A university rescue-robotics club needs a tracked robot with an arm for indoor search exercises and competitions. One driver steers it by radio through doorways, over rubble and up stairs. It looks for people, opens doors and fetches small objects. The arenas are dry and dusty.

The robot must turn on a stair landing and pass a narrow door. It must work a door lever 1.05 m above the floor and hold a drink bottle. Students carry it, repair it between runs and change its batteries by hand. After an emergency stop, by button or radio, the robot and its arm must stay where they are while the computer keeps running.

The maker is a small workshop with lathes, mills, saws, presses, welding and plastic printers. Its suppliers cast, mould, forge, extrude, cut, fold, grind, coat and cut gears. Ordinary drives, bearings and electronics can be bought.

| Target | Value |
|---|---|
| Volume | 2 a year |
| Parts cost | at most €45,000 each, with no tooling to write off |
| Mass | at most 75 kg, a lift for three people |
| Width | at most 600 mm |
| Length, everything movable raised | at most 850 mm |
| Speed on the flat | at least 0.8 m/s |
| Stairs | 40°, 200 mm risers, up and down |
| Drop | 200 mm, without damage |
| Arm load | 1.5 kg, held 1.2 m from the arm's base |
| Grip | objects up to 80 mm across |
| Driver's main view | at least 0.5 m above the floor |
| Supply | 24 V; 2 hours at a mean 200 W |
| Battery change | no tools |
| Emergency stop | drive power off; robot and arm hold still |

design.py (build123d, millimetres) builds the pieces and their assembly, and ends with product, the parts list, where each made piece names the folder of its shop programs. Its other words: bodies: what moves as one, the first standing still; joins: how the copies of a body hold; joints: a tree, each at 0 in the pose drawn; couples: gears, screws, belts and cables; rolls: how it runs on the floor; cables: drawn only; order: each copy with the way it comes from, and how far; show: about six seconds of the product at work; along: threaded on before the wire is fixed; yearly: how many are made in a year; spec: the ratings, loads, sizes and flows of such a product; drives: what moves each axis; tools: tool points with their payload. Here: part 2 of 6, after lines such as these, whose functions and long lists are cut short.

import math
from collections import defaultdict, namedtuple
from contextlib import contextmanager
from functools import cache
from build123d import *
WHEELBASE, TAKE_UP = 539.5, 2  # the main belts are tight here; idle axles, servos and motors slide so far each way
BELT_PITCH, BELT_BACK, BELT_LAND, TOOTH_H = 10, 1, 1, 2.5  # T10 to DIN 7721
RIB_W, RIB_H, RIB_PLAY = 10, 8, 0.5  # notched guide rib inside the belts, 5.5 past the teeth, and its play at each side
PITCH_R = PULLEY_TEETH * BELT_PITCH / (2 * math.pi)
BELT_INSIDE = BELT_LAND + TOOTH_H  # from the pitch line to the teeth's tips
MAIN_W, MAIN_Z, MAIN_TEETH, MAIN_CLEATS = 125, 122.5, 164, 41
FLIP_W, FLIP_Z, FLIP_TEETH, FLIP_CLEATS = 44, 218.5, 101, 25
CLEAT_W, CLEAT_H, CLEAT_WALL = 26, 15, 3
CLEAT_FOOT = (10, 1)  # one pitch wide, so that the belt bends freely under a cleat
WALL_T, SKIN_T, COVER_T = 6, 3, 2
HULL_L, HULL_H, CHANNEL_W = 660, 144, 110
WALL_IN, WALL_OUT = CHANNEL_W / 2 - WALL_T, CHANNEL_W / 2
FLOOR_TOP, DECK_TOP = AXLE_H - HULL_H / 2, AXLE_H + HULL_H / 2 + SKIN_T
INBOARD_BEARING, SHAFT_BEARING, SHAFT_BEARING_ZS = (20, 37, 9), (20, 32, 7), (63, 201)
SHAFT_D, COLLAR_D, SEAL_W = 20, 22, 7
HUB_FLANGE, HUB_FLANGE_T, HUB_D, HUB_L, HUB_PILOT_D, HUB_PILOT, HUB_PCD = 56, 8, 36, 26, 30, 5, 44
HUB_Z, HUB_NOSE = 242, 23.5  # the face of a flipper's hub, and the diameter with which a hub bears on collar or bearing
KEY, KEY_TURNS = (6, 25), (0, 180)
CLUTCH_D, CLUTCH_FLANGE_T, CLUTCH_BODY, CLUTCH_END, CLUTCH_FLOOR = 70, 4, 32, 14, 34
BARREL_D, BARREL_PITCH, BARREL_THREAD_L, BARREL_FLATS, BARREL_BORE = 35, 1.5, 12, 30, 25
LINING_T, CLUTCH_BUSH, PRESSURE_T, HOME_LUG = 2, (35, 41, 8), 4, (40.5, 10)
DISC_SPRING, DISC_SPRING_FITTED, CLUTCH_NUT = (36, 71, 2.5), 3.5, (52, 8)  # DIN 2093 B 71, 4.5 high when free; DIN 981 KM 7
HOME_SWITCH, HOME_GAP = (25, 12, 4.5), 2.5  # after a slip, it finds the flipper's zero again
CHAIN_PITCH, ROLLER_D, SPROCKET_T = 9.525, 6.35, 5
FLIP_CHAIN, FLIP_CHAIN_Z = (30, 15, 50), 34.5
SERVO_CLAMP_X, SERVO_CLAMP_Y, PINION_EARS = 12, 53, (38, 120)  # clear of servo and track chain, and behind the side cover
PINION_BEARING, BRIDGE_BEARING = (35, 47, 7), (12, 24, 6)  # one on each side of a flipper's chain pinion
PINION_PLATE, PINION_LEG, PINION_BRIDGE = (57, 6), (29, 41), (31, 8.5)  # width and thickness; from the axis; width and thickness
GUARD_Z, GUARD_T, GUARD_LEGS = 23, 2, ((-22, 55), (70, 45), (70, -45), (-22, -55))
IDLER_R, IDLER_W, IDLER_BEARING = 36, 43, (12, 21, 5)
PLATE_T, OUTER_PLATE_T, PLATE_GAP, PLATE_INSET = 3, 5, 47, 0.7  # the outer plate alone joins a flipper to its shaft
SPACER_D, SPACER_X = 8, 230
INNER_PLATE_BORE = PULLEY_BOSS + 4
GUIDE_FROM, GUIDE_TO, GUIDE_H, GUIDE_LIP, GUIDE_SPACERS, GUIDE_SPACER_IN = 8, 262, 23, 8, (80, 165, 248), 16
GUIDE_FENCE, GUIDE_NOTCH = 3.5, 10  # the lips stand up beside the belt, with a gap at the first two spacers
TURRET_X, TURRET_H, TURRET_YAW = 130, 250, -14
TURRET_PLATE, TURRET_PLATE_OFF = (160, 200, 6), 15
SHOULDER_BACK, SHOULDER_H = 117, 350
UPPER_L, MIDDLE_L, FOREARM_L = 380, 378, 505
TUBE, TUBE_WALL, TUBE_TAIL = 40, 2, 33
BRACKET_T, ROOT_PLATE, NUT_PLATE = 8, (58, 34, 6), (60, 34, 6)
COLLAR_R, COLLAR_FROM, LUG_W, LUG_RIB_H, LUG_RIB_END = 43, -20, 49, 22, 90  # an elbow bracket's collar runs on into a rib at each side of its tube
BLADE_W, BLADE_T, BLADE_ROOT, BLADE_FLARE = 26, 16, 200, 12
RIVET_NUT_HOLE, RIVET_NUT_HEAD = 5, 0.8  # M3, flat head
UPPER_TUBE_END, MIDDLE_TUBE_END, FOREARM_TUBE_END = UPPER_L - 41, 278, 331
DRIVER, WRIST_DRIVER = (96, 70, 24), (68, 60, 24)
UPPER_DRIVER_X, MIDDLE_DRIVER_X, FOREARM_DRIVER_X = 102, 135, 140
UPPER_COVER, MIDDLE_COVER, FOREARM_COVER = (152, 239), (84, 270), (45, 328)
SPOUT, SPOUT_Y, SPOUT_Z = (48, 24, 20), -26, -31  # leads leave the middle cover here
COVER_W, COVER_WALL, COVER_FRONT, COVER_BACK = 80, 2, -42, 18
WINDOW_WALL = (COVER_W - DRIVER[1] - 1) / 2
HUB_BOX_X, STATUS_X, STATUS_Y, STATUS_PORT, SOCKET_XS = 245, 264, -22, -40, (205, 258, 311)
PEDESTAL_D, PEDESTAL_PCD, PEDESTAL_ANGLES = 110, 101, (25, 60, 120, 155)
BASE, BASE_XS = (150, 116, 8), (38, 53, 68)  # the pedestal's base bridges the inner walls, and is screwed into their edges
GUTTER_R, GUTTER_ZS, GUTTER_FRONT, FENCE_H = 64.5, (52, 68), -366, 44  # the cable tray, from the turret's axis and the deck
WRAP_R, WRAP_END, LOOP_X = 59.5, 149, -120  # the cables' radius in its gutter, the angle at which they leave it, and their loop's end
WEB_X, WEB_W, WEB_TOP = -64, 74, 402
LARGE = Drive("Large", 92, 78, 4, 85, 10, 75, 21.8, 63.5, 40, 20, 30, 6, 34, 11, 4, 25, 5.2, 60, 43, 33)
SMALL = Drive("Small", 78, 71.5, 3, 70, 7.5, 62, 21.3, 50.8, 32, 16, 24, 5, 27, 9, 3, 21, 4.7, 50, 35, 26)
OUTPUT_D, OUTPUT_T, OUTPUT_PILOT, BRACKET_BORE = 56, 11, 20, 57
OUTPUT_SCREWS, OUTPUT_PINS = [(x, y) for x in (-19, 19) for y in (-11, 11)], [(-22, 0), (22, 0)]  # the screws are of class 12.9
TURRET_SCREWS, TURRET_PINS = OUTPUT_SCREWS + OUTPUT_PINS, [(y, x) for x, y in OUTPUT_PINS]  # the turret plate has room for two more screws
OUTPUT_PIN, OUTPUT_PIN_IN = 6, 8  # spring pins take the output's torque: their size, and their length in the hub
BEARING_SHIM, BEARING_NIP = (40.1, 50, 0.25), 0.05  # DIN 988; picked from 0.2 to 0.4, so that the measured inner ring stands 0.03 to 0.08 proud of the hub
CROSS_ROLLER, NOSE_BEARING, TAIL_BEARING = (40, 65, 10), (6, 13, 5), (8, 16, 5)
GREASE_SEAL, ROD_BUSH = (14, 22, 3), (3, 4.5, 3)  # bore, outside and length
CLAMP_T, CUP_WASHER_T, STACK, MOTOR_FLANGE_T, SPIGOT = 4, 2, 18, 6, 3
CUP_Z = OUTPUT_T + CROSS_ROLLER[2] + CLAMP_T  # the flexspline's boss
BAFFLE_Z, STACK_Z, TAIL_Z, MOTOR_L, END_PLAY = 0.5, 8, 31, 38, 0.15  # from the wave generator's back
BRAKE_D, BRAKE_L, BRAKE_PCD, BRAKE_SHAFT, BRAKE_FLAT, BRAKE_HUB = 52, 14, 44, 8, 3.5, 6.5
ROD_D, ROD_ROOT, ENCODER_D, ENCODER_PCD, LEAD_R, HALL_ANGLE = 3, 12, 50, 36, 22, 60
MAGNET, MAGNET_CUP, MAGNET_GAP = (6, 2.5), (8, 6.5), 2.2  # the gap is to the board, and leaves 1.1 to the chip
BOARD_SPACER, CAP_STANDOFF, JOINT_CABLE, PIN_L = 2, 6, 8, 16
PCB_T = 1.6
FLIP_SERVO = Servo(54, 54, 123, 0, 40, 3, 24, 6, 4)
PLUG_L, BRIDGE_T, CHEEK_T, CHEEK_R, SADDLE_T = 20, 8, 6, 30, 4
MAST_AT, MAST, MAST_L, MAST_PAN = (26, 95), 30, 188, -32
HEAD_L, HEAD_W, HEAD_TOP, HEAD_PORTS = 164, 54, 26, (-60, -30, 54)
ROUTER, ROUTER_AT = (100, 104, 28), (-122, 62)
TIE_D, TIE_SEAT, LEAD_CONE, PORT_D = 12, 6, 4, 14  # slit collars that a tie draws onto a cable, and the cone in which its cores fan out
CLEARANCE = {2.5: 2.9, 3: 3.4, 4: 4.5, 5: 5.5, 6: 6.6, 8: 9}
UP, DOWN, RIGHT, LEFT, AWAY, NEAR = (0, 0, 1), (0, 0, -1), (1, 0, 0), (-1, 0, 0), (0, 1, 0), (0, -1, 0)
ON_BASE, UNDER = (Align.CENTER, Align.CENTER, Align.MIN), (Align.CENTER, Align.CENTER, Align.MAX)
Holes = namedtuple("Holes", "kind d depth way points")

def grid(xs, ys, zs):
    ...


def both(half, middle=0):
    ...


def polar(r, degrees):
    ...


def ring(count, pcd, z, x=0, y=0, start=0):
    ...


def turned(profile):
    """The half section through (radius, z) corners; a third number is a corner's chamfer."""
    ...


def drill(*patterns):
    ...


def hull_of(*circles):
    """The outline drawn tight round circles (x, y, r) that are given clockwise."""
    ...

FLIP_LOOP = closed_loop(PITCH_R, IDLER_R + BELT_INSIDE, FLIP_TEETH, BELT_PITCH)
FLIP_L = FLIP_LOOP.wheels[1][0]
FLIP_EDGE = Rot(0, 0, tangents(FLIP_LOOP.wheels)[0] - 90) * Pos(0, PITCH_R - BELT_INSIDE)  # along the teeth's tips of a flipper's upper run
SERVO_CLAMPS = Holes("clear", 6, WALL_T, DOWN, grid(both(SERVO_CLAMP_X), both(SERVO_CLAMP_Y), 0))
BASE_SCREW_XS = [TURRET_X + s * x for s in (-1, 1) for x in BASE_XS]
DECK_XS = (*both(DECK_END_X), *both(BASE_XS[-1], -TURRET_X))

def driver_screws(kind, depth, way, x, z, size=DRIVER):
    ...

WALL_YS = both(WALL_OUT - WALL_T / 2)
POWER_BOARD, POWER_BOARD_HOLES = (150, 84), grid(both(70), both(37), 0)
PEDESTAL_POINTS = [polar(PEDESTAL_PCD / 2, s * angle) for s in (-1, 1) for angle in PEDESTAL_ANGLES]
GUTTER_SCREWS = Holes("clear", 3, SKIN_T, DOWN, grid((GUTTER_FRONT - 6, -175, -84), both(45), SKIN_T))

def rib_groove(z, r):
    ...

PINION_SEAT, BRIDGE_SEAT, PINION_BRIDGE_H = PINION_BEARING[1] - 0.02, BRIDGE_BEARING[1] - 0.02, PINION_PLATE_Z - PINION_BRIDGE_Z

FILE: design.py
FLIP_SERVO_SCREWS = Holes("sunk", 4, PINION_PLATE[1], UP, grid(both(22), both(22), 0))
PINION_BRIDGE_SCREWS = Holes("clear", 5, PINION_BRIDGE_H, UP, grid(sum(PINION_LEG) / 2, both(9), 0))
PINION_PLATE_HOLES = [FLIP_SERVO_SCREWS, *(holes._replace(kind="tap", depth=PINION_PLATE[1], way=UP) for holes in (PINION_BRIDGE_SCREWS, SERVO_CLAMPS))]
SERVO_FRAME_SCREWS = FLIP_SERVO_SCREWS._replace(kind="clear", depth=WALL_T)
FRAME_RECESS = (PINION_BEARING[1] + 0.2, PINION_BEARING[2] - PINION_PLATE[1] + 0.2)  # for the bearing, which stands proud of the plate and centres the frame


def round_pinion(wide):
    """The outline of plate and bridge, with x away from the flipper's axle."""
    with BuildSketch() as outline:
        with Locations(((PINION_LEG[1] - wide / 2) / 2, 0)):
            RectangleRounded(PINION_LEG[1] + wide / 2, wide, 3)
    return outline.sketch


def make_pinion_plate():  # slides with the servo, and is clamped by its ears from the bay
    with BuildPart() as plate:
        with BuildSketch() as outline:
            add(round_pinion(PINION_PLATE[0]))
            RectangleRounded(*PINION_EARS, 5)
            fillet([v for v in outline.vertices() if abs(v.X) < PINION_EARS[0] / 2 + 1 and abs(v.Y) < PINION_PLATE[0] / 2 + 1], 4)
        extrude(amount=PINION_PLATE[1])
        Hole(PINION_SEAT / 2)
        drill(*PINION_PLATE_HOLES)
    return plate.part


def make_servo_frame():  # lies in the wall's window, between servo and pinion plate
    with BuildPart() as frame:
        with BuildSketch():
            RectangleRounded(FLIP_SERVO.long, FLIP_SERVO.wide, 3)
            Circle(FLIP_SERVO.horn / 2 + 1, mode=Mode.SUBTRACT)
        extrude(amount=WALL_T)
        with Locations((0, 0, WALL_T)):
            Hole(FRAME_RECESS[0] / 2, FRAME_RECESS[1])
        drill(SERVO_FRAME_SCREWS)
    return frame.part


def make_pinion_bridge():
    with BuildPart() as bridge:
        extrude(round_pinion(PINION_BRIDGE[0]), PINION_BRIDGE_H)
        with Locations((PINION_LEG[0], 0, PINION_BRIDGE[1])):
            Box(2 * PINION_LEG[1], PINION_BRIDGE[0], PINION_BRIDGE_H, align=(Align.MAX, Align.CENTER, Align.MIN), mode=Mode.SUBTRACT)
        Hole(BRIDGE_SEAT / 2)
        drill(PINION_BRIDGE_SCREWS)
    return bridge.part


HOME_SWITCH_AT = Pos(HOME_LUG[0] + HOME_GAP + HOME_SWITCH[0] / 2, 0, GUARD_Z + GUARD_T)
HOME_SWITCH_THREADS, HOME_LEAD_X = Holes("thread", 3, HOME_SWITCH[2], UP, grid((-6, 2), 0, 0)), HOME_SWITCH_AT.position.X + 9
HOME_SWITCH_SCREWS = Holes("clear", 3, GUARD_T, UP, [(HOME_SWITCH_AT.position.X + x, y, GUARD_Z) for x, y, _ in HOME_SWITCH_THREADS.points])


def make_chain_guard():  # keeps the leads from a flipper's chain; x runs toward the servo
    legs = [(*at, 4.5) for at in GUARD_LEGS]
    with BuildPart() as guard:
        with BuildSketch(Plane.XY.offset(GUARD_Z)):
            add(hull_of(*legs[:2], (104, 34, 4), (104, -34, 4), *legs[2:]))
            Circle(DISC_SPRING[1] / 2 + TAKE_UP + 1, mode=Mode.SUBTRACT)
        extrude(amount=GUARD_T)
        with Locations(*((x, y, GUARD_Z) for x, y in GUARD_LEGS)):
            Cylinder(4, WALL_IN - GUARD_Z, align=ON_BASE)
        drill(Holes("plain", 2.3, 10, DOWN, [(x, y, WALL_IN) for x, y in GUARD_LEGS]), HOME_SWITCH_SCREWS, Holes("plain", 4, GUARD_T, UP, [(HOME_LEAD_X, 0, GUARD_Z)]))
    return guard.part


# The outer end screw draws its hub onto the collar. The inner one seats on the shaft, and leaves the bearings 0.3 of end play.
SHAFT_ENDS = (CLUTCH_FLOOR - 0.3, HUB_Z + HUB_PILOT - 0.5)
KEY_ZS, KEY_DEPTH = (SHAFT_BEARING_ZS[0] - 14, HUB_Z - 12), 3.5  # DIN 6885, two at each end
SHAFT_HOLES = [Holes("blind", 8, 16, UP, [(0, 0, SHAFT_ENDS[0])]), Holes("blind", 8, 16, DOWN, [(0, 0, SHAFT_ENDS[1])])]


def flipper_shaft_profile():
    (low, high), r, collar = SHAFT_ENDS, SHAFT_D / 2 - 0.005, SHAFT_BEARING_ZS[1] + SHAFT_BEARING[2]
    return [(0, low), (r, low, 1), (r, collar), (COLLAR_D / 2, collar), (COLLAR_D / 2, HUB_Z - HUB_L, 0.4), (r, HUB_Z - HUB_L), (r, high, 1), (0, high)]


def keyway(z, floor, wide, long):
    """The outline of a shaft's keyway, open toward +x."""
    with BuildSketch(Plane((floor, 0, z), x_dir=UP, z_dir=RIGHT)) as slot:
        SlotOverall(long, wide)
    return slot.sketch


def make_flipper_shaft():
    with BuildPart() as shaft:
        revolve(turned(flipper_shaft_profile()), Axis.Z)
        for z in KEY_ZS:
            for turn in KEY_TURNS:
                extrude(keyway(z, SHAFT_D / 2 - KEY_DEPTH, *KEY).rotate(Axis.Z, turn), KEY_DEPTH, mode=Mode.SUBTRACT)
        drill(*SHAFT_HOLES)
    return shaft.part


KEYED_HUB_PROFILE = [(SHAFT_D / 2, -HUB_PILOT, 0.3), (HUB_PILOT_D / 2, -HUB_PILOT, 0.5), (HUB_PILOT_D / 2, 0), (HUB_FLANGE / 2, 0, 0.5), (HUB_FLANGE / 2, HUB_FLANGE_T, 0.5),
                     (HUB_D / 2, HUB_FLANGE_T), (HUB_D / 2, HUB_L - 1, 0.5), (HUB_NOSE / 2, HUB_L - 1), (HUB_NOSE / 2, HUB_L), (SHAFT_D / 2, HUB_L, 0.3)]
KEYED_HUB_HOLES, HUB_KEYWAY_TO = [Holes("tap", 6, HUB_FLANGE_T, UP, ring(4, HUB_PCD, 0))], 12.8


def make_keyed_hub():
    with BuildPart() as hub:
        revolve(turned(KEYED_HUB_PROFILE), Axis.Z)
        Box(2 * HUB_KEYWAY_TO, KEY[0], 3 * HUB_L, mode=Mode.SUBTRACT)
        drill(*KEYED_HUB_HOLES)
    return hub.part


CLUTCH_FACE, CLUTCH_NOSE = FLIP_CHAIN_Z + SPROCKET_T / 2 + LINING_T, SHAFT_BEARING_ZS[0]
PRESSURE_Z = CLUTCH_FACE - 2 * LINING_T - SPROCKET_T - PRESSURE_T
BARREL_FLATS_L = PRESSURE_Z + PRESSURE_T + 0.8 - CLUTCH_END
CLUTCH_HUB_PROFILE = [(BARREL_BORE / 2, CLUTCH_END, 0.5), (BARREL_D / 2, CLUTCH_END, 1), (BARREL_D / 2, CLUTCH_FACE), (CLUTCH_D / 2, CLUTCH_FACE, 0.3),
                      (CLUTCH_D / 2, CLUTCH_FACE + CLUTCH_FLANGE_T, 0.5), (CLUTCH_BODY / 2, CLUTCH_FACE + CLUTCH_FLANGE_T), (CLUTCH_BODY / 2, CLUTCH_NOSE - 1, 0.5),
                      (HUB_NOSE / 2, CLUTCH_NOSE - 1), (HUB_NOSE / 2, CLUTCH_NOSE), (SHAFT_D / 2, CLUTCH_NOSE, 0.3), (SHAFT_D / 2, CLUTCH_FLOOR, 0.3), (BARREL_BORE / 2, CLUTCH_FLOOR)]


def make_clutch_hub():
    with BuildPart() as hub:
        revolve(turned(CLUTCH_HUB_PROFILE), Axis.Z)
        Box(2 * HUB_KEYWAY_TO, KEY[0], CLUTCH_NOSE, align=ON_BASE, mode=Mode.SUBTRACT)
        with Locations(*grid(0, both(BARREL_FLATS / 2 + 2), CLUTCH_END)):  # flats turn the pressure plate
            Box(BARREL_D, 4, BARREL_FLATS_L, align=ON_BASE, mode=Mode.SUBTRACT)
    return hub.part


def two_flats(d, across):
    with BuildSketch() as section:
        Circle(d / 2)
        Rectangle(2 * d, across, mode=Mode.INTERSECT)
    return section.sketch


def make_pressure_plate():
    with BuildPart() as plate:
        with BuildSketch() as outline:
            Circle(CLUTCH_D / 2)
            Rectangle(*HOME_LUG, align=(Align.MIN, Align.CENTER))  # passes the home switch
            fillet([v for v in outline.vertices() if v.X > 0 and abs(v.Y) > 1], 1.5)
            add(two_flats(BARREL_D + 0.3, BARREL_FLATS + 0.2), mode=Mode.SUBTRACT)
        extrude(amount=PRESSURE_T)
    return plate.part


# ---------------------------------------------------------------- flippers and cleats

SPACER_POINTS = [(SPACER_X, 0)] + [(p.X, s * p.Y) for s in (1, -1) for p in ((FLIP_EDGE * Pos(e, -GUIDE_SPACER_IN)).position for e in GUIDE_SPACERS)]
OUTER_PLATE_SCREWS = Holes("clear", 4, OUTER_PLATE_T, DOWN, [(x, y, OUTER_PLATE_T) for x, y in SPACER_POINTS])
INNER_PLATE_SCREWS = Holes("clear", 4, PLATE_T, UP, [(x, y, 0) for x, y in SPACER_POINTS])
FLIPPER_HUB_SCREWS = Holes("clear", 6, OUTER_PLATE_T, DOWN, ring(4, HUB_PCD, OUTER_PLATE_T))


def flipper_plate(thick, bore, *holes):
    with BuildPart() as plate:
        with BuildSketch():
            add(FLIP_LOOP.outline(-BELT_INSIDE - PLATE_INSET))
            with BuildSketch(mode=Mode.PRIVATE) as notch:  # the rails' lips lie in these
                with Locations(FLIP_EDGE * Pos((GUIDE_FROM + GUIDE_TO) / 2, 0)):
                    RectangleRounded(GUIDE_TO - GUIDE_FROM + 1, 2 * GUIDE_LIP + 0.6, 2)
            add([notch.sketch, notch.sketch.mirror(Plane.XZ)], mode=Mode.SUBTRACT)
            Circle(bore / 2, mode=Mode.SUBTRACT)
            with Locations((FLIP_L, 0)):  # the tip axle slides here to tighten the belt
                SlotOverall(24, CLEARANCE[5], mode=Mode.SUBTRACT)
        extrude(amount=thick)
        drill(*holes)
    return plate.part


def make_outer_flipper_plate():
    return flipper_plate(OUTER_PLATE_T, HUB_PILOT_D + 0.3, OUTER_PLATE_SCREWS, FLIPPER_HUB_SCREWS)


def make_inner_flipper_plate():
    return flipper_plate(PLATE_T, INNER_PLATE_BORE, INNER_PLATE_SCREWS)


def make_flipper_rail():
    to_pulley, groove, spine = FLIP_EDGE.inverse(), RIB_H - TOOTH_H + 0.5, RIB_W / 2 + 3
    with BuildPart() as rail:
        with BuildSketch():
            with Locations((GUIDE_FROM, -0.2)):
                Rectangle(GUIDE_TO - GUIDE_FROM, GUIDE_H, align=(Align.MIN, Align.MAX))
            with Locations(to_pulley * Pos(FLIP_L, 0)):
                Circle(IDLER_R + 6, mode=Mode.SUBTRACT)
            with Locations(to_pulley):
                Circle(PITCH_R + 2, mode=Mode.SUBTRACT)
            Rectangle(2 * 42, 4 * GUIDE_H, mode=Mode.SUBTRACT)
        extrude(amount=PLATE_GAP / 2 - 0.25, both=True)
        for side in (Align.MIN, Align.MAX):  # hollow underneath, but for a spine under the groove
            with Locations((0, -4.5, spine if side == Align.MIN else -spine)):
                Box(2 * FLIP_L, GUIDE_H, PLATE_GAP / 2 - 2.5 - spine, align=(Align.MIN, Align.MAX, side), mode=Mode.SUBTRACT)
        with Locations((0, -groove - 2.5, 0)):
            Box(2 * FLIP_L, GUIDE_H, 2 * spine, align=(Align.MIN, Align.MAX, Align.CENTER), mode=Mode.SUBTRACT)
        Box(2 * FLIP_L, 2 * groove, RIB_W + 2 * RIB_PLAY, align=(Align.MIN, Align.CENTER, Align.CENTER), mode=Mode.SUBTRACT)
        with BuildSketch(*(Plane.XY.offset(z) for z in (PLATE_GAP / 2 - 1, -PLATE_GAP / 2 - PLATE_T))):  # lips, which lie in the plates' edges
            with Locations(((GUIDE_FROM + GUIDE_TO) / 2, (GUIDE_FENCE - GUIDE_LIP) / 2)):
                RectangleRounded(GUIDE_TO - GUIDE_FROM, GUIDE_LIP + GUIDE_FENCE, 2)
            with Locations(*grid(GUIDE_SPACERS[:2], 0, 0)):
                RectangleRounded(GUIDE_NOTCH, GUIDE_LIP + 1, 2, mode=Mode.SUBTRACT)
        extrude(amount=PLATE_T + 1)
        drill(Holes("plain", SPACER_D + 0.6, PLATE_GAP, UP, grid(GUIDE_SPACERS, -GUIDE_SPACER_IN, -PLATE_GAP / 2)))
    return rail.part


def stay_profile(d):
    return [(0, 0), (d / 2, 0, 0.4), (d / 2, PLATE_GAP, 0.4), (0, PLATE_GAP)]


def stay_holes(m):
    return [Holes("blind", m, 11, UP, [(0, 0, 0)]), Holes("blind", m, 11, DOWN, [(0, 0, PLATE_GAP)])]


def make_flipper_spacer():
    with BuildPart() as spacer:
        revolve(turned(stay_profile(SPACER_D)), Axis.Z)
        drill(*stay_holes(4))
    return spacer.part


def make_tip_axle():
    with BuildPart() as axle:
        revolve(turned(stay_profile(IDLER_BEARING[0] - 0.01)), Axis.Z)
        drill(*stay_holes(5))
    return axle.part


def idler_profile():
    seat, deep = IDLER_BEARING[1] / 2 - 0.04, IDLER_BEARING[2]
    return [(seat, 0, 0.4), (IDLER_R - 0.05, 0, 1), (IDLER_R - 0.05, IDLER_W, 1), (seat, IDLER_W, 0.4), (seat, IDLER_W - deep), (9, IDLER_W - deep), (9, deep), (seat, deep)]


IDLER_GROOVE = (2 * (IDLER_R + TOOTH_H - RIB_H - 0.5), (IDLER_W - RIB_W) / 2 - RIB_PLAY, RIB_W + 2 * RIB_PLAY)


def make_tip_idler():
    with BuildPart() as idler:
        revolve(turned(idler_profile()), Axis.Z)
        revolve(rib_groove(IDLER_W / 2, IDLER_GROOVE[0] / 2), Axis.Z, mode=Mode.SUBTRACT)
    return idler.part


def cleat_section():
    with BuildSketch() as section:
        with Locations((0, CLEAT_H - CLEAT_W / 2)):
            Circle(CLEAT_W / 2)
        with Locations((0, CLEAT_FOOT[1])):
            Rectangle(2 * CLEAT_W, CLEAT_W, align=(Align.CENTER, Align.MAX), mode=Mode.SUBTRACT)
        offset(amount=-CLEAT_WALL, kind=Kind.INTERSECTION, mode=Mode.SUBTRACT)
        fillet(section.face().inner_wires()[0].vertices(), 1)
        Rectangle(*CLEAT_FOOT, align=(Align.CENTER, Align.MIN))
    return section.sketch


def cleat(long):
    with BuildPart() as bar:
        extrude(cleat_section(), long / 2, both=True)
    return bar.part


def make_main_cleat():
    return cleat(MAIN_W)


def make_flipper_cleat():
    return cleat(FLIP_W)


# ---------------------------------------------------------------- joint drives: the output face lies on z = 0, the motor at +z

def spline_z(drive):
    return CUP_Z + drive.cup_l


def generator_back(drive):
    return spline_z(drive) + drive.spline_w + drive.hub_h


def boss_t(drive):
    return 0.084 * drive.cup_d


HUB_BACK = OUTPUT_T + CROSS_ROLLER[2] - BEARING_NIP  # short of the bearing, so that the clamp ring presses it
HOUSING_FACE = OUTPUT_T + 0.1  # likewise, so that the bracket presses the split outer ring
NOSE_Z = CUP_Z - 1


def output_hub_profile(drive):
    seat, shoulder, (_, nose, wide) = CROSS_ROLLER[0] / 2 + 0.005, OUTPUT_T - BEARING_SHIM[2], NOSE_BEARING  # the seat is k5
    return [(0, -2), (OUTPUT_PILOT / 2 - 0.05, -2, 0.5), (OUTPUT_PILOT / 2 - 0.05, 0), (OUTPUT_D / 2, 0, 0.5), (OUTPUT_D / 2, OUTPUT_T - 0.5), (25, OUTPUT_T - 0.5),
            (25, shoulder), (seat, shoulder), (seat, HUB_BACK, 0.5), (drive.pilot / 2 - 0.01, HUB_BACK), (drive.pilot / 2 - 0.01, NOSE_Z + wide, 0.3),
            (nose / 2 - 0.007, NOSE_Z + wide, 0.3), (nose / 2 - 0.007, NOSE_Z), (5, NOSE_Z), (5, NOSE_Z - 1), (0, NOSE_Z - 1)]


def cup_pins(drive, kind, depth, z):
    """Two spring pins key flexspline and clamp ring to the hub."""
    return Holes(kind, 3, depth, DOWN, ring(2, drive.pin_pcd, z, start=22.5))


def output_hub_holes(drive, screws=OUTPUT_SCREWS, pins=OUTPUT_PINS):
    return [Holes("blind", 5, 7.3, UP, [(x, y, 0) for x, y in screws]), Holes("socket", OUTPUT_PIN, OUTPUT_PIN_IN + 0.3, UP, [(x, y, 0) for x, y in pins]),
            Holes("blind", drive.cup_m, 11, DOWN, ring(8, drive.boss_pcd, HUB_BACK)),
            cup_pins(drive, "socket", 9, HUB_BACK), Holes("socket", ROD_D + 0.1, NOSE_Z - 1 - ROD_ROOT, DOWN, [(0, 0, NOSE_Z - 1)])]


def make_output_hub(drive, *pattern):
    with BuildPart() as hub:
        revolve(turned(output_hub_profile(drive)), Axis.Z)
        drill(*output_hub_holes(drive, *pattern))
    return hub.part


def cup_screws(drive, thick):  # class 12.9
    return Holes("clear", drive.cup_m, thick, DOWN, ring(8, drive.boss_pcd, thick))


def clamp_ring_holes(drive):
    return [cup_screws(drive, CLAMP_T), cup_pins(drive, "pin", CLAMP_T, CLAMP_T)]


def make_clamp_ring(drive):
    with BuildPart() as clamp:
        with BuildSketch():
            Circle(25)
            Circle(drive.pilot / 2 + 0.2, mode=Mode.SUBTRACT)
        extrude(amount=CLAMP_T)
        drill(*clamp_ring_holes(drive))
    return clamp.part


def make_cup_washer(drive):
    with BuildPart() as washer:
        with BuildSketch():
            Circle(drive.boss / 2)
            Circle(drive.pilot / 2 + 0.2, mode=Mode.SUBTRACT)
        extrude(amount=CUP_WASHER_T)
        drill(cup_screws(drive, CUP_WASHER_T))
    return washer.part


def gear_housing_profile(drive):
    seat, floor, spline, room = CROSS_ROLLER[1] / 2, OUTPUT_T + CROSS_ROLLER[2], spline_z(drive), drive.cup_d / 2 + 1.5
    return [(seat, HOUSING_FACE, 0.5), (drive.od / 2, HOUSING_FACE, 0.5), (drive.od / 2, spline + SPIGOT, 0.5), (drive.spline_d / 2, spline + SPIGOT, 0.5), (drive.spline_d / 2, spline),
            (room, spline, 0.5), (room, CUP_Z - 1), (BRACKET_BORE / 2, CUP_Z - 1), (BRACKET_BORE / 2, floor), (seat, floor)]


def gear_housing_holes(drive):
    return [Holes("blind", drive.m, 10, UP, ring(6, drive.ring_pcd, HOUSING_FACE, start=30)), Holes("socket", drive.m, 9, UP, ring(2, drive.ring_pcd, HOUSING_FACE)),
            Holes("blind", drive.m, 10.5, DOWN, ring(12, drive.spline_pcd, spline_z(drive)))]


def make_gear_housing(drive):
    with BuildPart() as housing:
        revolve(turned(gear_housing_profile(drive)), Axis.Z)
        drill(*gear_housing_holes(drive))
    return housing.part


def baffle_r(drive):
    return drive.stator / 2 + 0.75


def motor_housing_profile(drive):
    face, back, seat, wide = spline_z(drive) + drive.spline_w, generator_back(drive), TAIL_BEARING[1] + 0.01, TAIL_BEARING[2] + END_PLAY
    bore, body, tail, baffle = drive.stator / 2 + 0.025, drive.stator / 2 + 3, back + TAIL_Z, back + BAFFLE_Z + GREASE_SEAL[2]
    return [(drive.spline_d / 2, face - SPIGOT, 0.5), (drive.od / 2, face - SPIGOT, 0.5), (drive.od / 2, face + MOTOR_FLANGE_T, 0.5), (body, face + MOTOR_FLANGE_T),
            (body, back + MOTOR_L, 0.5), (6, back + MOTOR_L), (6, tail + wide), (seat / 2, tail + wide), (seat / 2, tail, 0.3), (bore - 1, tail),
            (bore - 1, back + STACK_Z + STACK), (bore, back + STACK_Z + STACK), (bore, baffle, 0.3), (baffle_r(drive) + 0.025, baffle), (baffle_r(drive) + 0.025, face + 1, 0.3),
            (drive.cup_d / 2 + 1, face + 1), (drive.cup_d / 2 + 1, face), (drive.spline_d / 2, face)]


def spline_screws(drive):
    return Holes("clear", drive.m, MOTOR_FLANGE_T, DOWN, ring(12, drive.spline_pcd, spline_z(drive) + drive.spline_w + MOTOR_FLANGE_T))


def motor_housing_holes(drive):
    end = generator_back(drive) + MOTOR_L
    return [spline_screws(drive), Holes("tap", 3, MOTOR_L - TAIL_Z, DOWN, ring(3, BRAKE_PCD, end, start=30)),
            Holes("plain", 4, MOTOR_L - TAIL_Z, DOWN, [(-LEAD_R, 0, end), (*polar(LEAD_R, HALL_ANGLE), end)])]


def make_motor_housing(drive):
    with BuildPart() as housing:
        revolve(turned(motor_housing_profile(drive)), Axis.Z)
        drill(*motor_housing_holes(drive))
    return housing.part


def baffle_profile(drive):
    _, seat, thick = GREASE_SEAL
    return [(seat / 2, 0, 0.3), (baffle_r(drive), 0, 0.3), (baffle_r(drive), thick, 0.3), (seat / 2, thick, 0.3)]


def make_grease_baffle(drive):  # with its seal, it keeps the gear's grease from motor and brake
    with BuildPart() as baffle:
        revolve(turned(baffle_profile(drive)), Axis.Z)
    return baffle.part


def shaft_end(drive):
    return generator_back(drive) + MOTOR_L + BRAKE_HUB


def rotor_shaft_profile(drive):
    back, nose, seat, carrier = generator_back(drive), NOSE_Z + NOSE_BEARING[2], drive.shaft / 2 - 0.005, drive.rotor / 2 - 0.015
    end, step, neck, land = shaft_end(drive), spline_z(drive) - 2, min(4, drive.shaft / 2 - 1), GREASE_SEAL[0] / 2
    low, high, tail = back + STACK_Z - 2, back + STACK_Z + STACK + 2, back + TAIL_Z + TAIL_BEARING[2]  # the magnets' ends, and the bearing's
    sliding, tight, brake = NOSE_BEARING[0] / 2 - 0.005, TAIL_BEARING[0] / 2 + 0.004, BRAKE_SHAFT / 2 - 0.015
    return [(1.8, NOSE_Z), (sliding, NOSE_Z, 0.3), (sliding, nose), (neck, nose), (neck, step), (seat, step, 0.3), (seat, back), (land, back, 0.3), (land, low - 1.5),
            (carrier + 1.5, low - 1.5), (carrier + 1.5, low), (carrier, low), (carrier, high, 0.5), (5, high), (5, back + TAIL_Z), (tight, back + TAIL_Z), (tight, tail),
            (brake, tail + 1), (brake, end, 0.3), (ROD_BUSH[1] / 2, end), (ROD_BUSH[1] / 2, end - ROD_BUSH[2]), (1.8, end - ROD_BUSH[2])]

def rotor_keyway(drive):
    """Middle, floor, width and length, to DIN 6885."""
    return spline_z(drive) + 5, drive.shaft / 2 - {4: 2.5, 3: 1.8}[drive.key], drive.key, 10


def make_rotor_shaft(drive):
    with BuildPart() as shaft:
        revolve(turned(rotor_shaft_profile(drive)), Axis.Z)
        extrude(keyway(*rotor_keyway(drive)), drive.key, mode=Mode.SUBTRACT)
        with Locations((BRAKE_FLAT - 0.02, 0, shaft_end(drive))):  # flat for the brake's disc
            Box(1, BRAKE_SHAFT, BRAKE_HUB, align=(Align.MIN, Align.CENTER, Align.MAX), mode=Mode.SUBTRACT)
    return shaft.part


ENCODER_Z = BRAKE_L + BOARD_SPACER  # from the motor housing's end
CAP_ROOM = ENCODER_Z + PCB_T + CAP_STANDOFF
CAP_TOP = CAP_ROOM + COVER_T
MAGNET_CUP_PROFILE = [(ROD_D / 2 + 0.05, 0), (MAGNET_CUP[0] / 2, 0, 0.3), (MAGNET_CUP[0] / 2, MAGNET_CUP[1]), (MAGNET[0] / 2 + 0.05, MAGNET_CUP[1]),
                      (MAGNET[0] / 2 + 0.05, MAGNET_CUP[1] - MAGNET[1]), (ROD_D / 2 + 0.05, MAGNET_CUP[1] - MAGNET[1])]


def rod_end(drive):
    return generator_back(drive) + MOTOR_L + ENCODER_Z - MAGNET_GAP - MAGNET[1]


def make_magnet_cup():
    with BuildPart() as cup:
        revolve(turned(MAGNET_CUP_PROFILE), Axis.Z)
    return cup.part


def make_encoder_rod(drive):  # shows the output's angle to the encoder
    with BuildPart() as rod:
        with Locations((0, 0, ROD_ROOT)):
            Cylinder(ROD_D / 2, rod_end(drive) - ROD_ROOT, align=ON_BASE)
    return rod.part


CAP_SCREWS = Holes("clear", 3, COVER_T, DOWN, ring(3, ENCODER_PCD, CAP_TOP))
CAP_COLLAR_Z = CAP_TOP + LEAD_CONE


def cable_collar(d):
    with BuildPart() as collar:
        Cylinder(TIE_D / 2, TIE_SEAT, align=ON_BASE)
        Hole(d / 2)
        with Locations((0, 0, 1)):
            Box(1.2, TIE_D, TIE_SEAT, align=ON_BASE, mode=Mode.SUBTRACT)
    return collar.part


def cable_funnel(d):
    with BuildPart() as funnel:
        Cone(PORT_D / 2 + 2, TIE_D / 2, LEAD_CONE, align=ON_BASE)
        Cone(PORT_D / 2, d / 2, LEAD_CONE, align=ON_BASE, mode=Mode.SUBTRACT)
        add(Pos(0, 0, LEAD_CONE) * cable_collar(d))
    return funnel.part


def make_end_cap(drive, skirted=False):  # also the hood of the drive's cable, on which it stays
    r, skirt = (drive.od / 2, 26) if skirted else (drive.stator / 2 + 5.3, 5)
    bore, ledge, waist, crown = BRAKE_D / 2 + 0.4, 0.3, BRAKE_L + 0.5, ENCODER_D / 2 - 1
    with BuildPart() as cap:
        revolve(turned([(r - COVER_T, -skirt), (r, -skirt), (r, ledge + COVER_T, 1), (bore + COVER_T, ledge + COVER_T), (bore + COVER_T, waist), (crown + 1.6, CAP_TOP, 1),
                        (PORT_D / 2, CAP_TOP), (PORT_D / 2, CAP_ROOM), (crown, CAP_ROOM), (bore, waist), (bore, ledge), (r - COVER_T, ledge)]), Axis.Z)
        with Locations((0, 0, CAP_TOP)):
            add(cable_funnel(JOINT_CABLE))
        drill(CAP_SCREWS)
    return cap.part


def board(outline, holes, hole_d=3.2):
    with BuildPart() as blank:
        extrude(outline, PCB_T)
        drill(Holes("plain", hole_d, PCB_T, UP, holes))
    return blank.part


def make_encoder_board():
    with BuildSketch() as outline:
        Circle(ENCODER_D / 2)
        with Locations(*(Rot(0, 0, angle) * Pos(ENCODER_D / 2, 0) for angle in both(HALL_ANGLE))):  # the leads of Hall sensors and brake pass here
            SlotOverall(10, 4, mode=Mode.SUBTRACT)
    return board(outline.sketch, ring(3, ENCODER_PCD, 0))


def make_power_board():
    return board(RectangleRounded(*POWER_BOARD, 3), POWER_BOARD_HOLES)


STATUS_BOARD, STATUS_BOARD_HOLES = (124, 24), grid(both(56), 0, 0)
HEAD_BOARD, HEAD_BOARD_HOLES = (HEAD_L - 6, 24), grid((-74, 0, 74), 0, 0)


def make_status_board():
    return board(RectangleRounded(*STATUS_BOARD, 2), STATUS_BOARD_HOLES)


def make_head_board():
    return board(RectangleRounded(*HEAD_BOARD, 2), HEAD_BOARD_HOLES)


# ---------------------------------------------------------------- turret

def ring_screws(drive, x=0, y=0):
    return Holes("clear", drive.m, BRACKET_T, UP, ring(6, drive.ring_pcd, 0, x, y, start=30))


def ring_pins(drive, x=0, y=0):
    return Holes("pin", drive.m, BRACKET_T, UP, ring(2, drive.ring_pcd, 0, x, y))


def output_screws(thick, way, z, x=0):
    return Holes("clear", 5, thick, way, [(x + u, v, z) for u, v in OUTPUT_SCREWS])


def output_pins(thick, way, z, x=0):
    return Holes("pin", OUTPUT_PIN, thick, way, [(x + u, v, z) for u, v in OUTPUT_PINS])


PEDESTAL_H = round(TURRET_H - (OUTPUT_T - BRACKET_T) - DECK_TOP - BASE[2], 2)
PEDESTAL_PROFILE = [(BRACKET_BORE / 2, 0, 0.5), (PEDESTAL_D / 2, 0, 2), (PEDESTAL_D / 2, PEDESTAL_H, 0.5), (LARGE.od / 2 + 0.3, PEDESTAL_H, 1),
                    (LARGE.od / 2 + 0.3, BRACKET_T), (BRACKET_BORE / 2, BRACKET_T, 0.5)]
PEDESTAL_HOLES = [ring_screws(LARGE), ring_pins(LARGE), Holes("blind", 4, 10.5, DOWN, [(x, y, PEDESTAL_H) for x, y in PEDESTAL_POINTS]),
                  Holes("socket", 4, 9, DOWN, ring(2, PEDESTAL_PCD, PEDESTAL_H))]
BASE_SCREWS = Holes("clear", 3, BASE[2], DOWN, grid([x - TURRET_X for x in BASE_SCREW_XS], WALL_YS, BASE[2]))
BASE_PINS = Holes("pin", 4, BASE[2], UP, ring(2, PEDESTAL_PCD, 0))
BASE_HOLES = [BASE_SCREWS, BASE_PINS, Holes("clear", 4, BASE[2], UP, [(x, y, 0) for x, y in PEDESTAL_POINTS])]


def make_pedestal_base():
    with BuildPart() as base:
        with BuildSketch():
            RectangleRounded(*BASE[:2], 4)
            Circle(LARGE.od / 2 + 0.4, mode=Mode.SUBTRACT)
        extrude(amount=BASE[2])
        drill(*BASE_HOLES)
    return base.part


def make_pedestal():  # stands upside down on its base
    with BuildPart() as pedestal:
        revolve(turned(PEDESTAL_PROFILE), Axis.Z)
        drill(*PEDESTAL_HOLES)
    return pedestal.part


BRACKET_Z = OUTPUT_T - BRACKET_T  # a bracket's face, behind the output's
PLATE_TOP = TURRET_H + TURRET_PLATE[2]
FOOT_XS, WEB_ZS, WEB_YS, MAST_PORT = (-68, -36, 40), (30, 72), (PLATE_TOP + 20, PLATE_TOP + 60), 10.5
# The turret plate has x forward and y to the left.
TURRET_HUB_SCREWS = Holes("clear", 5, TURRET_PLATE[2], DOWN, [(v, u, TURRET_PLATE[2]) for u, v in TURRET_SCREWS])
TURRET_HUB_PINS = Holes("pin", OUTPUT_PIN, TURRET_PLATE[2], DOWN, [(v, u, TURRET_PLATE[2]) for u, v in TURRET_PINS])
FOOT_SCREWS = Holes("sunk", 4, TURRET_PLATE[2], UP, grid(FOOT_XS, -BRACKET_Z - BRACKET_T / 2, 0) + grid(WEB_X, [-z for z in WEB_ZS], 0))
MAST_SCREWS = Holes("clear", 4, TURRET_PLATE[2], UP, grid(both(MAST_PORT, MAST_AT[0]), both(MAST_PORT, -MAST_AT[1]), 0))
WRAP_CLAMP, WRAP_CLAMP_H = Rot(0, 0, WRAP_END - 90) * Pos(0, WRAP_R), 14  # its x runs on round the gutter
WRAPPED = ((8, 0, 8), (-1, 0, 5), (-7.5, 0, 4))  # each cable's x and y, and its diameter
WRAP_CLAMP_SCREWS = Holes("clear", 3, WRAP_CLAMP_H, DOWN, grid(both(22, -3), 0, WRAP_CLAMP_H))
TURRET_PLATE_HOLES = [TURRET_HUB_SCREWS, TURRET_HUB_PINS, FOOT_SCREWS, MAST_SCREWS,
                      Holes("tap", 3, TURRET_PLATE[2], UP, [tuple((WRAP_CLAMP * Pos(x, y)).position) for x, y, _ in WRAP_CLAMP_SCREWS.points])]


def make_turret_plate():
    with BuildPart() as plate:
        with BuildSketch():
            with Locations((0, -TURRET_PLATE_OFF)):
                RectangleRounded(*TURRET_PLATE[:2], 6)
            Circle(OUTPUT_PILOT / 2 + 0.1, mode=Mode.SUBTRACT)
            with Locations(WRAP_CLAMP * Pos(-3, 0)):  # the cables rise here
                SlotOverall(34, 14, mode=Mode.SUBTRACT)
        extrude(amount=TURRET_PLATE[2])
        drill(*TURRET_PLATE_HOLES)
    return plate.part


def make_turret_clamp():  # the cables snap into its slots
    with BuildPart() as clamp:
        with BuildSketch():
            with Locations((-3, 0)):
                RectangleRounded(52, 14, 3)
            add(cable_slots(WRAPPED, 1), mode=Mode.SUBTRACT)
        extrude(amount=WRAP_CLAMP_H)
        with Locations((-3, 0)):
            Box(34, 14, 6, align=ON_BASE, mode=Mode.SUBTRACT)
        drill(WRAP_CLAMP_SCREWS)
    return clamp.part


def make_cable_tray():  # the turret winds its cables into the gutter, out of a loop that rolls between the fences
    (floor, top), inside, front = GUTTER_ZS, CHANNEL_W - 2 * COVER_WALL, GUTTER_FRONT
    with BuildPart() as tray:
        with BuildSketch(Plane.XZ):
            Polygon((front, 0), (-25, 0), (-25, top - 2), (-80, top - 2), (-130, FENCE_H), (front, FENCE_H), align=None)
            with Locations(*grid([x - TURRET_X for x in DECK_XS], 0, 0)):  # over the deck's screws
                Circle(4.5, mode=Mode.SUBTRACT)
            RectangleRounded(BASE[0] + 2, 2 * BASE[2] + 8, 2, mode=Mode.SUBTRACT)  # over the pedestal's base
        extrude(amount=CHANNEL_W / 2, both=True)
        with Locations((front + COVER_WALL, 0, 0)):
            Box(-front, inside, top, align=(Align.MIN, Align.CENTER, Align.MIN), mode=Mode.SUBTRACT)
        with Locations(*((x, math.copysign(46.5, y), 0) for x, y, _ in GUTTER_SCREWS.points)):  # feet
            Box(13, 15, SKIN_T, align=ON_BASE)
        with Locations((0, 0, floor - COVER_WALL)):
            Cylinder(GUTTER_R + COVER_WALL, top - floor + COVER_WALL, align=ON_BASE)
        with Locations((0, 0, floor)):
            Cylinder(GUTTER_R, top, align=ON_BASE, mode=Mode.SUBTRACT)
            Box(100, inside, top, align=(Align.MAX, Align.CENTER, Align.MIN), mode=Mode.SUBTRACT)  # the mouth
        Hole(PEDESTAL_D / 2 + 0.3)
        drill(GUTTER_SCREWS)
    return tray.part


SHOULDER_UP = SHOULDER_H - PLATE_TOP
WEB_SCREWS = Holes("clear", 4, BRACKET_T, UP, grid(WEB_X, [y - PLATE_TOP for y in WEB_YS], 0))
SHOULDER_BRACKET_HOLES = [ring_screws(LARGE, -SHOULDER_BACK, SHOULDER_UP), ring_pins(LARGE, -SHOULDER_BACK, SHOULDER_UP), WEB_SCREWS,
                          Holes("blind", 4, 12, AWAY, grid(FOOT_XS, 0, BRACKET_T / 2))]


def make_shoulder_bracket():
    with BuildPart() as bracket:
        with BuildSketch():
            add(hull_of((-SHOULDER_BACK, SHOULDER_UP, LARGE.od / 2), (44, 16, 6), (44, 2, 2), (-76, 2, 2)))
            with Locations((-SHOULDER_BACK, SHOULDER_UP)):
                Circle(BRACKET_BORE / 2, mode=Mode.SUBTRACT)
            with Locations((-28, 42)):
                Circle(16, mode=Mode.SUBTRACT)
        extrude(amount=BRACKET_T)
        drill(*SHOULDER_BRACKET_HOLES)
    return bracket.part


WEB_H = WEB_TOP - PLATE_TOP
WEB_HOLES = [Holes("blind", 4, 12, RIGHT, grid(0, [y - PLATE_TOP for y in WEB_YS], BRACKET_T / 2)),
             *(Holes("blind", 4, 12, way, grid([z - OUTPUT_T for z in WEB_ZS], y, BRACKET_T / 2)) for way, y in ((AWAY, 0), (NEAR, WEB_H)))]


def make_shoulder_web():
    with BuildPart() as web:
        with BuildSketch():
            Rectangle(WEB_W, WEB_H, align=Align.MIN)
            with Locations((WEB_W / 2 + 4, WEB_H / 2)):
                RectangleRounded(WEB_W - 32, WEB_H - 44, 8, mode=Mode.SUBTRACT)
        extrude(amount=BRACKET_T)
        drill(*WEB_HOLES)
    return web.part


SHELF_SCREWS = Holes("clear", 4, SKIN_T, DOWN, grid(WEB_X - ROUTER_AT[0], [ROUTER_AT[1] - z for z in WEB_ZS], SKIN_T))
ROUTER_SCREWS = Holes("clear", 3, SKIN_T, UP, grid(both(38), both(44), 0))


def make_router_shelf():
    with BuildPart() as shelf:
        with BuildSketch():
            with Locations((7, 0)):
                RectangleRounded(ROUTER[0] + 18, ROUTER[1] + 6, 4)
            RectangleRounded(60, 64, 8, mode=Mode.SUBTRACT)
        extrude(amount=SKIN_T)
        drill(SHELF_SCREWS, ROUTER_SCREWS)
    return shelf.part


# ---------------------------------------------------------------- links: z = 0 is the tube's middle

FACE = TUBE / 2
LUG_XS, LUG_YS, LINK_PIN = (49, 71.5, 94), both(11), 6  # an elbow bracket's screws, from its axis; a spring pin stands in each outer row
BLADE_XS, BLADE_PIN_XS = both(18, BLADE_ROOT + 39), both(30, BLADE_ROOT + 39)
PLUG, PLUG_X = TUBE - 2 * TUBE_WALL - 0.3, FOREARM_TUBE_END - PLUG_L / 2


def link_tube(start, end, holes):
    with BuildPart() as tube:
        with BuildSketch(Plane.YZ.offset(start)):
            Rectangle(TUBE, TUBE)
            Rectangle(TUBE - 2 * TUBE_WALL, TUBE - 2 * TUBE_WALL, mode=Mode.SUBTRACT)
        extrude(amount=end - start)
        drill(*holes)
    return tube.part


def root_holes():
    """Where a tube is screwed and pinned to a joint's output, and the holes opposite for key and punch."""
    return [output_screws(TUBE_WALL, DOWN, FACE), output_pins(TUBE_WALL, DOWN, FACE), Holes("plain", OUTPUT_PILOT, TUBE_WALL, DOWN, [(0, 0, FACE)]),
            Holes("plain", 9, TUBE_WALL, UP, [(x, y, -FACE) for x, y in OUTPUT_SCREWS + OUTPUT_PINS])]


def lug_holes(depth, z, start=0, way=1, screw="clear"):
    """Screws and pins between an elbow bracket, whose axis lies at "start", and its tube."""
    xs = [start + way * x for x in LUG_XS]
    return [Holes(screw, 5, depth, UP, grid(xs, LUG_YS, z)), Holes("pin", LINK_PIN, depth, UP, grid(xs[::2], 0, z))]


def cover_screws(depth, z, xs):
    return Holes("clear", 3, depth, UP, grid(xs, 0, z))


def rivet_nut_holes(driver_x, size, *xs):
    """In a tube's left wall: four for its driver, and one at each x for cover and cable clamp."""
    return Holes("plain", RIVET_NUT_HOLE, TUBE_WALL, UP, driver_screws("plain", TUBE_WALL, UP, driver_x, -FACE, size).points + grid(xs, 0, -FACE))


UPPER_COVER_XS, MIDDLE_COVER_XS, FOREARM_COVER_XS = (172, 224), (200, 250), (200, 300)
UPPER_CLAMP_X, MIDDLE_CLAMP_X, GROMMET_AT, GROMMET_HOLE = 35, 58, (205, 9, -FACE), 12
NUT_FACE = FACE + RIVET_NUT_HEAD  # drivers, covers and clamps bear on the nuts' heads
UPPER_NUTS = rivet_nut_holes(UPPER_DRIVER_X, DRIVER, UPPER_CLAMP_X, *UPPER_COVER_XS)
MIDDLE_NUTS = rivet_nut_holes(MIDDLE_DRIVER_X, DRIVER, MIDDLE_CLAMP_X, *MIDDLE_COVER_XS)
FOREARM_NUTS = rivet_nut_holes(FOREARM_DRIVER_X, WRIST_DRIVER, *FOREARM_COVER_XS)
UPPER_TUBE_HOLES = [*root_holes(), UPPER_NUTS, *lug_holes(TUBE_WALL, -FACE, UPPER_L, -1), Holes("plain", GROMMET_HOLE, TUBE_WALL, UP, [GROMMET_AT])]
BLADE_ROOT_SCREWS = Holes("clear", 5, TUBE_WALL, DOWN, grid(BLADE_XS, both(7), FACE))
BLADE_ROOT_PINS = Holes("pin", LINK_PIN, TUBE_WALL, DOWN, grid(BLADE_PIN_XS, 0, FACE))
MIDDLE_TUBE_HOLES = [*root_holes(), MIDDLE_NUTS, BLADE_ROOT_SCREWS, BLADE_ROOT_PINS]
PLUG_SCREWS = [Holes("clear", 4, TUBE_WALL, (0, -y, -z), [(PLUG_X, y * FACE, z * FACE)]) for _, y, z in (AWAY, NEAR, UP, DOWN)]
FOREARM_TUBE_HOLES = [FOREARM_NUTS, *lug_holes(TUBE_WALL, -FACE), *PLUG_SCREWS]
FOREARM_TUBE_START = UPPER_L - UPPER_TUBE_END


def make_upper_arm_tube():
    return link_tube(-TUBE_TAIL, UPPER_TUBE_END, UPPER_TUBE_HOLES)


def make_tube_end():  # keeps the network lead off the sawn edge
    with BuildPart() as end:
        with BuildSketch():
            RectangleRounded(TUBE, TUBE, 1)
        extrude(amount=-COVER_WALL)
        with BuildSketch():
            RectangleRounded(PLUG, PLUG, 1)
        extrude(amount=3.5)
        Hole(13)
        fillet(end.edges().filter_by(GeomType.CIRCLE).filter_by(lambda edge: edge.radius > 10), 2.5)
    return end.part


def make_middle_tube():
    return link_tube(-TUBE_TAIL, MIDDLE_TUBE_END, MIDDLE_TUBE_HOLES)


def make_forearm_tube():
    return link_tube(FOREARM_TUBE_START, FOREARM_TUBE_END, FOREARM_TUBE_HOLES)


ROOT_PLATE_SCREWS, ROOT_PLATE_PINS = output_screws(ROOT_PLATE[2], UP, 0), output_pins(ROOT_PLATE[2], UP, 0)
ROOT_PLATE_HOLES = [ROOT_PLATE_SCREWS, ROOT_PLATE_PINS, Holes("plain", OUTPUT_PILOT + 0.5, ROOT_PLATE[2], UP, [(0, 0, 0)])]  # clear of the hub's pilot
NUT_PLATE_HOLES = lug_holes(NUT_PLATE[2], 0, -LUG_XS[1], screw="tap")


def backing_plate(size, *holes):
    with BuildPart() as plate:
        with BuildSketch():
            RectangleRounded(*size[:2], 3)
        extrude(amount=size[2])
        drill(*holes)
    return plate.part


def make_root_plate():
    return backing_plate(ROOT_PLATE, *ROOT_PLATE_HOLES)


def make_nut_plate():
    return backing_plate(NUT_PLATE, *NUT_PLATE_HOLES)


LUG_SCREWS, LUG_PINS = lug_holes(BRACKET_T, 0)
ELBOW_BRACKET_HOLES = [ring_screws(SMALL), ring_pins(SMALL), LUG_SCREWS, LUG_PINS]


def elbow_bracket_outline():
    with BuildSketch() as outline:
        Circle(COLLAR_R)
        Rectangle(LUG_XS[-1] + 6, LUG_W, align=(Align.MIN, Align.CENTER))
        fillet(outline.vertices().group_by(Axis.X)[-1], 4)
        fillet([v for v in outline.vertices() if v.X < COLLAR_R and abs(v.Y) > 1], 12)
    return outline.sketch


def elbow_bracket_pockets():
    """Round the gear housing, for the tube, behind the collar and past the ribs."""
    with BuildSketch() as housing:
        Circle(SMALL.od / 2 + 0.3)
    pockets = [housing.sketch]
    for start, end, wide in ((COLLAR_R / 2, LUG_XS[-1] + 18, TUBE + 0.4), (-COLLAR_R - 6, COLLAR_FROM, 2 * COLLAR_R + 16), (LUG_RIB_END, LUG_RIB_END + 22, LUG_W + 22)):
        with BuildSketch() as pocket:
            with Locations((start, 0)):
                RectangleRounded(end - start, wide, 9, align=(Align.MIN, Align.CENTER))
        pockets.append(pocket.sketch)
    return pockets


def make_elbow_bracket():
    with BuildPart() as bracket:
        extrude(elbow_bracket_outline(), BRACKET_T + LUG_RIB_H)
        for pocket in elbow_bracket_pockets():
            extrude(Pos(0, 0, BRACKET_T) * pocket, LUG_RIB_H, mode=Mode.SUBTRACT)
        Hole(BRACKET_BORE / 2)
        drill(*ELBOW_BRACKET_HOLES)
    return bracket.part


BLADE_BORE, BLADE_SCREWS, BLADE_PINS = OUTPUT_PILOT + 0.1, output_screws(BLADE_T, UP, 0, MIDDLE_L), output_pins(BLADE_T, UP, 0, MIDDLE_L)
BLADE_HOLES = [BLADE_SCREWS, BLADE_PINS, Holes("tap", 5, BLADE_T, UP, grid(BLADE_XS, both(7), 0)), Holes("pin", LINK_PIN, BLADE_T, UP, grid(BLADE_PIN_XS, 0, 0))]


def blade_outline():
    head, end = both(ROOT_PLATE[0] / 2, MIDDLE_L)
    half = [(BLADE_ROOT, BLADE_W / 2), (head - BLADE_FLARE, BLADE_W / 2), (head, ROOT_PLATE[1] / 2), (end, ROOT_PLATE[1] / 2)]
    with BuildSketch() as outline:
        Polygon(*((x, -y) for x, y in half), *half[::-1], align=None)
        fillet([v for v in outline.vertices() if BLADE_ROOT < v.X < MIDDLE_L], 20)
        fillet(outline.vertices().group_by(Axis.X)[-1], 3.5)
    return outline.sketch


def make_blade():  # the middle link's slim upper end
    with BuildPart() as blade:
        extrude(blade_outline(), BLADE_T)
        with Locations((MIDDLE_L, 0, 0)):
            Hole(BLADE_BORE / 2)
        drill(*BLADE_HOLES)
    return blade.part


CLAMP_H, CLAMPED = 16, ((-21, -31, JOINT_CABLE), (-10, -31, JOINT_CABLE))  # each cable's y and z, and its diameter
CLAMP_SCREW = cover_screws(CLAMP_H, -NUT_FACE - CLAMP_H, 0)


def cable_slots(cables, mouth=None):
    """Seats across a link that grip their cables. With a "mouth" of 1 or -1 they open that way along z, and the cables snap in."""
    with BuildSketch() as slots:
        for y, z, d in cables:
            with Locations((y, z)):
                Circle(d / 2)
            if mouth:
                with Locations((y, z + mouth * 12)):
                    Rectangle(d - 1.5, 24)
    return slots.sketch


def make_cable_clamp():  # the cables snap into its slots
    with BuildPart() as clamp:
        with BuildSketch(Plane.YZ):
            with Locations((-11, -NUT_FACE - CLAMP_H / 2)):
                RectangleRounded(34, CLAMP_H, 1.5)
            add(cable_slots(CLAMPED, -1), mode=Mode.SUBTRACT)
        extrude(amount=4, both=True)
        drill(CLAMP_SCREW)
    return clamp.part


def link_cover(ends, screw_xs, driver_x=None, driver=DRIVER):
    """A shell over a tube's left side, open at the back, with a window for the driver."""
    long, middle, deep = ends[1] - ends[0], sum(ends) / 2, COVER_BACK - COVER_FRONT
    with BuildPart() as cover:
        with Locations((middle, 0, COVER_FRONT)):
            Box(long, COVER_W, deep, align=ON_BASE)
        chamfer(cover.edges().filter_by(Axis.Z) + cover.edges().group_by(Axis.Z)[0], 1.5)
        with Locations((middle, 0, COVER_FRONT + COVER_WALL)):
            Box(long - 2 * COVER_WALL, COVER_W - 2 * COVER_WALL, deep, align=ON_BASE, mode=Mode.SUBTRACT)
        with Locations(*grid(screw_xs, 0, COVER_FRONT)):
            Cylinder(4.5, -NUT_FACE - COVER_FRONT, align=ON_BASE)
        with Locations((middle, 0, -FACE - 0.3)):
            Box(long, TUBE + 0.6, TUBE, align=ON_BASE, mode=Mode.SUBTRACT)
        with Locations(*grid(middle, both(27), -14)):  # cable ways beside the tube
            Box(long, 16, TUBE, align=ON_BASE, mode=Mode.SUBTRACT)
        if driver_x:
            with Locations((driver_x, 0, COVER_FRONT)):
                Box(driver[0] + 1, driver[1] + 1, COVER_WALL, align=ON_BASE, mode=Mode.SUBTRACT)
        drill(cover_screws(-NUT_FACE - COVER_FRONT, COVER_FRONT, screw_xs))
    return cover.part


COMB_L, WAY_Y = 6, 29  # combs grip the cables where they leave a cover
UPPER_COMB = ((-WAY_Y, -4, JOINT_CABLE), (WAY_Y, -4, JOINT_CABLE))
SPOUT_COMB = ((-21, -28, JOINT_CABLE), (-31.5, -27.5, 6), (-27, -36, 3))
FOREARM_COMB, FOREARM_COMB_XS = ((WAY_Y, 0, 6), (WAY_Y, 9, 3)), (100.5, 105.5)  # between the bracket's lug and the controller


def make_upper_arm_cover():
    with BuildPart() as cover:
        add(link_cover(UPPER_COVER, UPPER_COVER_XS))
        with BuildSketch(Plane.YZ.offset(UPPER_COVER[1])):
            with Locations(*grid(both(WAY_Y + 0.5), -7, 0)):
                Rectangle(18, 18)
            add(cable_slots(UPPER_COMB, 1), mode=Mode.SUBTRACT)
        extrude(amount=-COMB_L)
        with Locations((UPPER_COVER[0], 0, COVER_FRONT + COVER_WALL)):  # open toward the driver's terminals
            Box(2 * COVER_WALL, DRIVER[1] - 6, -FACE - COVER_FRONT, align=ON_BASE, mode=Mode.SUBTRACT)
    return cover.part


SPOUT_END = MIDDLE_COVER[1] - COVER_WALL + SPOUT[0]


def make_middle_cover():
    spout = Location((MIDDLE_COVER[1] - COVER_WALL, SPOUT_Y, SPOUT_Z))
    with BuildPart() as cover:
        add(link_cover(MIDDLE_COVER, MIDDLE_COVER_XS, MIDDLE_DRIVER_X))
        with Locations(*grid(MIDDLE_COVER[0] + COVER_WALL, both((DRIVER[1] + 1 + WINDOW_WALL) / 2), COVER_FRONT + COVER_WALL)):  # thick walls beside the window
            Box(MIDDLE_COVER_XS[0] + 20 - MIDDLE_COVER[0], WINDOW_WALL, COVER_BACK - COVER_FRONT - COVER_WALL, align=(Align.MIN, Align.CENTER, Align.MIN))
        with Locations((MIDDLE_COVER[0], 0, COVER_FRONT)):  # open round the driver's plug
            Box(2 * COVER_WALL + 4, DRIVER[1] + 1, COVER_BACK - COVER_FRONT, align=ON_BASE, mode=Mode.SUBTRACT)
        with Locations(spout):
            Box(*SPOUT, align=(Align.MIN, Align.CENTER, Align.CENTER))
            Box(SPOUT[0], SPOUT[1] - 2 * COVER_WALL, SPOUT[2] - 2 * COVER_WALL, align=(Align.MIN, Align.CENTER, Align.CENTER), mode=Mode.SUBTRACT)
        with BuildSketch(Plane.YZ.offset(SPOUT_END)):
            with Locations((SPOUT_Y, SPOUT_Z)):
                Rectangle(*SPOUT[1:])
            add(cable_slots(SPOUT_COMB), mode=Mode.SUBTRACT)
        extrude(amount=-COMB_L)
    return cover.part


HUB_BOX, HUB_BOX_Z = (105, 22, 44), -12
HUB_BOX_XS = both(44, HUB_BOX_X)
HAND_SUPPLY = (26, -34)  # y and z of the 12 V lead in the cover
FOREARM_CABLE_HOLES = [Holes("plain", 6, COVER_WALL, LEFT, [(FOREARM_COVER[1], *HAND_SUPPLY)]),
                       Holes("plain", 10, COVER_WALL, LEFT, [(FOREARM_COVER[1], 12, -30)]), Holes("plain", 10, COVER_WALL, NEAR, [(HUB_BOX_X - 22, COVER_W / 2, -24)]),
                       Holes("plain", 8, COVER_WALL, UP, [(STATUS_X + STATUS_PORT, STATUS_Y, COVER_FRONT)]), Holes("plain", 22, COVER_WALL, NEAR, [(68, COVER_W / 2, 3)])]


def make_forearm_cover():
    top = COVER_W / 2
    with BuildPart() as cover:
        add(link_cover(FOREARM_COVER, FOREARM_COVER_XS, FOREARM_DRIVER_X, WRIST_DRIVER))
        with Locations((FOREARM_COVER[0], 0, -FACE - 6)):  # the middle link swings over this step
            Box(2 * (FOREARM_DRIVER_X - WRIST_DRIVER[0] / 2 - 4 - FOREARM_COVER[0]), COVER_W, TUBE, align=UNDER, mode=Mode.SUBTRACT)
        with Locations((FOREARM_COVER[0], 0, 0)):  # room for the bracket's lug
            Box(2 * COVER_WALL, LUG_W + 2, 2 * TUBE, mode=Mode.SUBTRACT)
        with BuildSketch(Plane.YZ.offset(FOREARM_COMB_XS[0])):
            with Locations((top - 1, 4)):
                Rectangle(18, 20, align=(Align.MAX, Align.CENTER))
            add(cable_slots(FOREARM_COMB), mode=Mode.SUBTRACT)
        extrude(amount=FOREARM_COMB_XS[1] - FOREARM_COMB_XS[0])
        with Locations(*(Location((x, top, HUB_BOX_Z), (90, 0, 0)) for x in HUB_BOX_XS)):
            Cylinder(4, 10, align=ON_BASE)
        with Locations(*((STATUS_X + x, STATUS_Y, COVER_FRONT - 2) for x, _, _ in STATUS_BOARD_HOLES)):
            Cylinder(4, 10, align=ON_BASE)
        drill(Holes("plain", 2.3, 10, NEAR, grid(HUB_BOX_XS, top, HUB_BOX_Z)), Holes("plain", 2.3, 10, UP, [(STATUS_X + x, STATUS_Y, COVER_FRONT - 2) for x, _, _ in STATUS_BOARD_HOLES]),
              Holes("plain", 12.3, COVER_WALL, AWAY, grid(SOCKET_XS, -top, -28)), *FOREARM_CABLE_HOLES)
    return cover.part
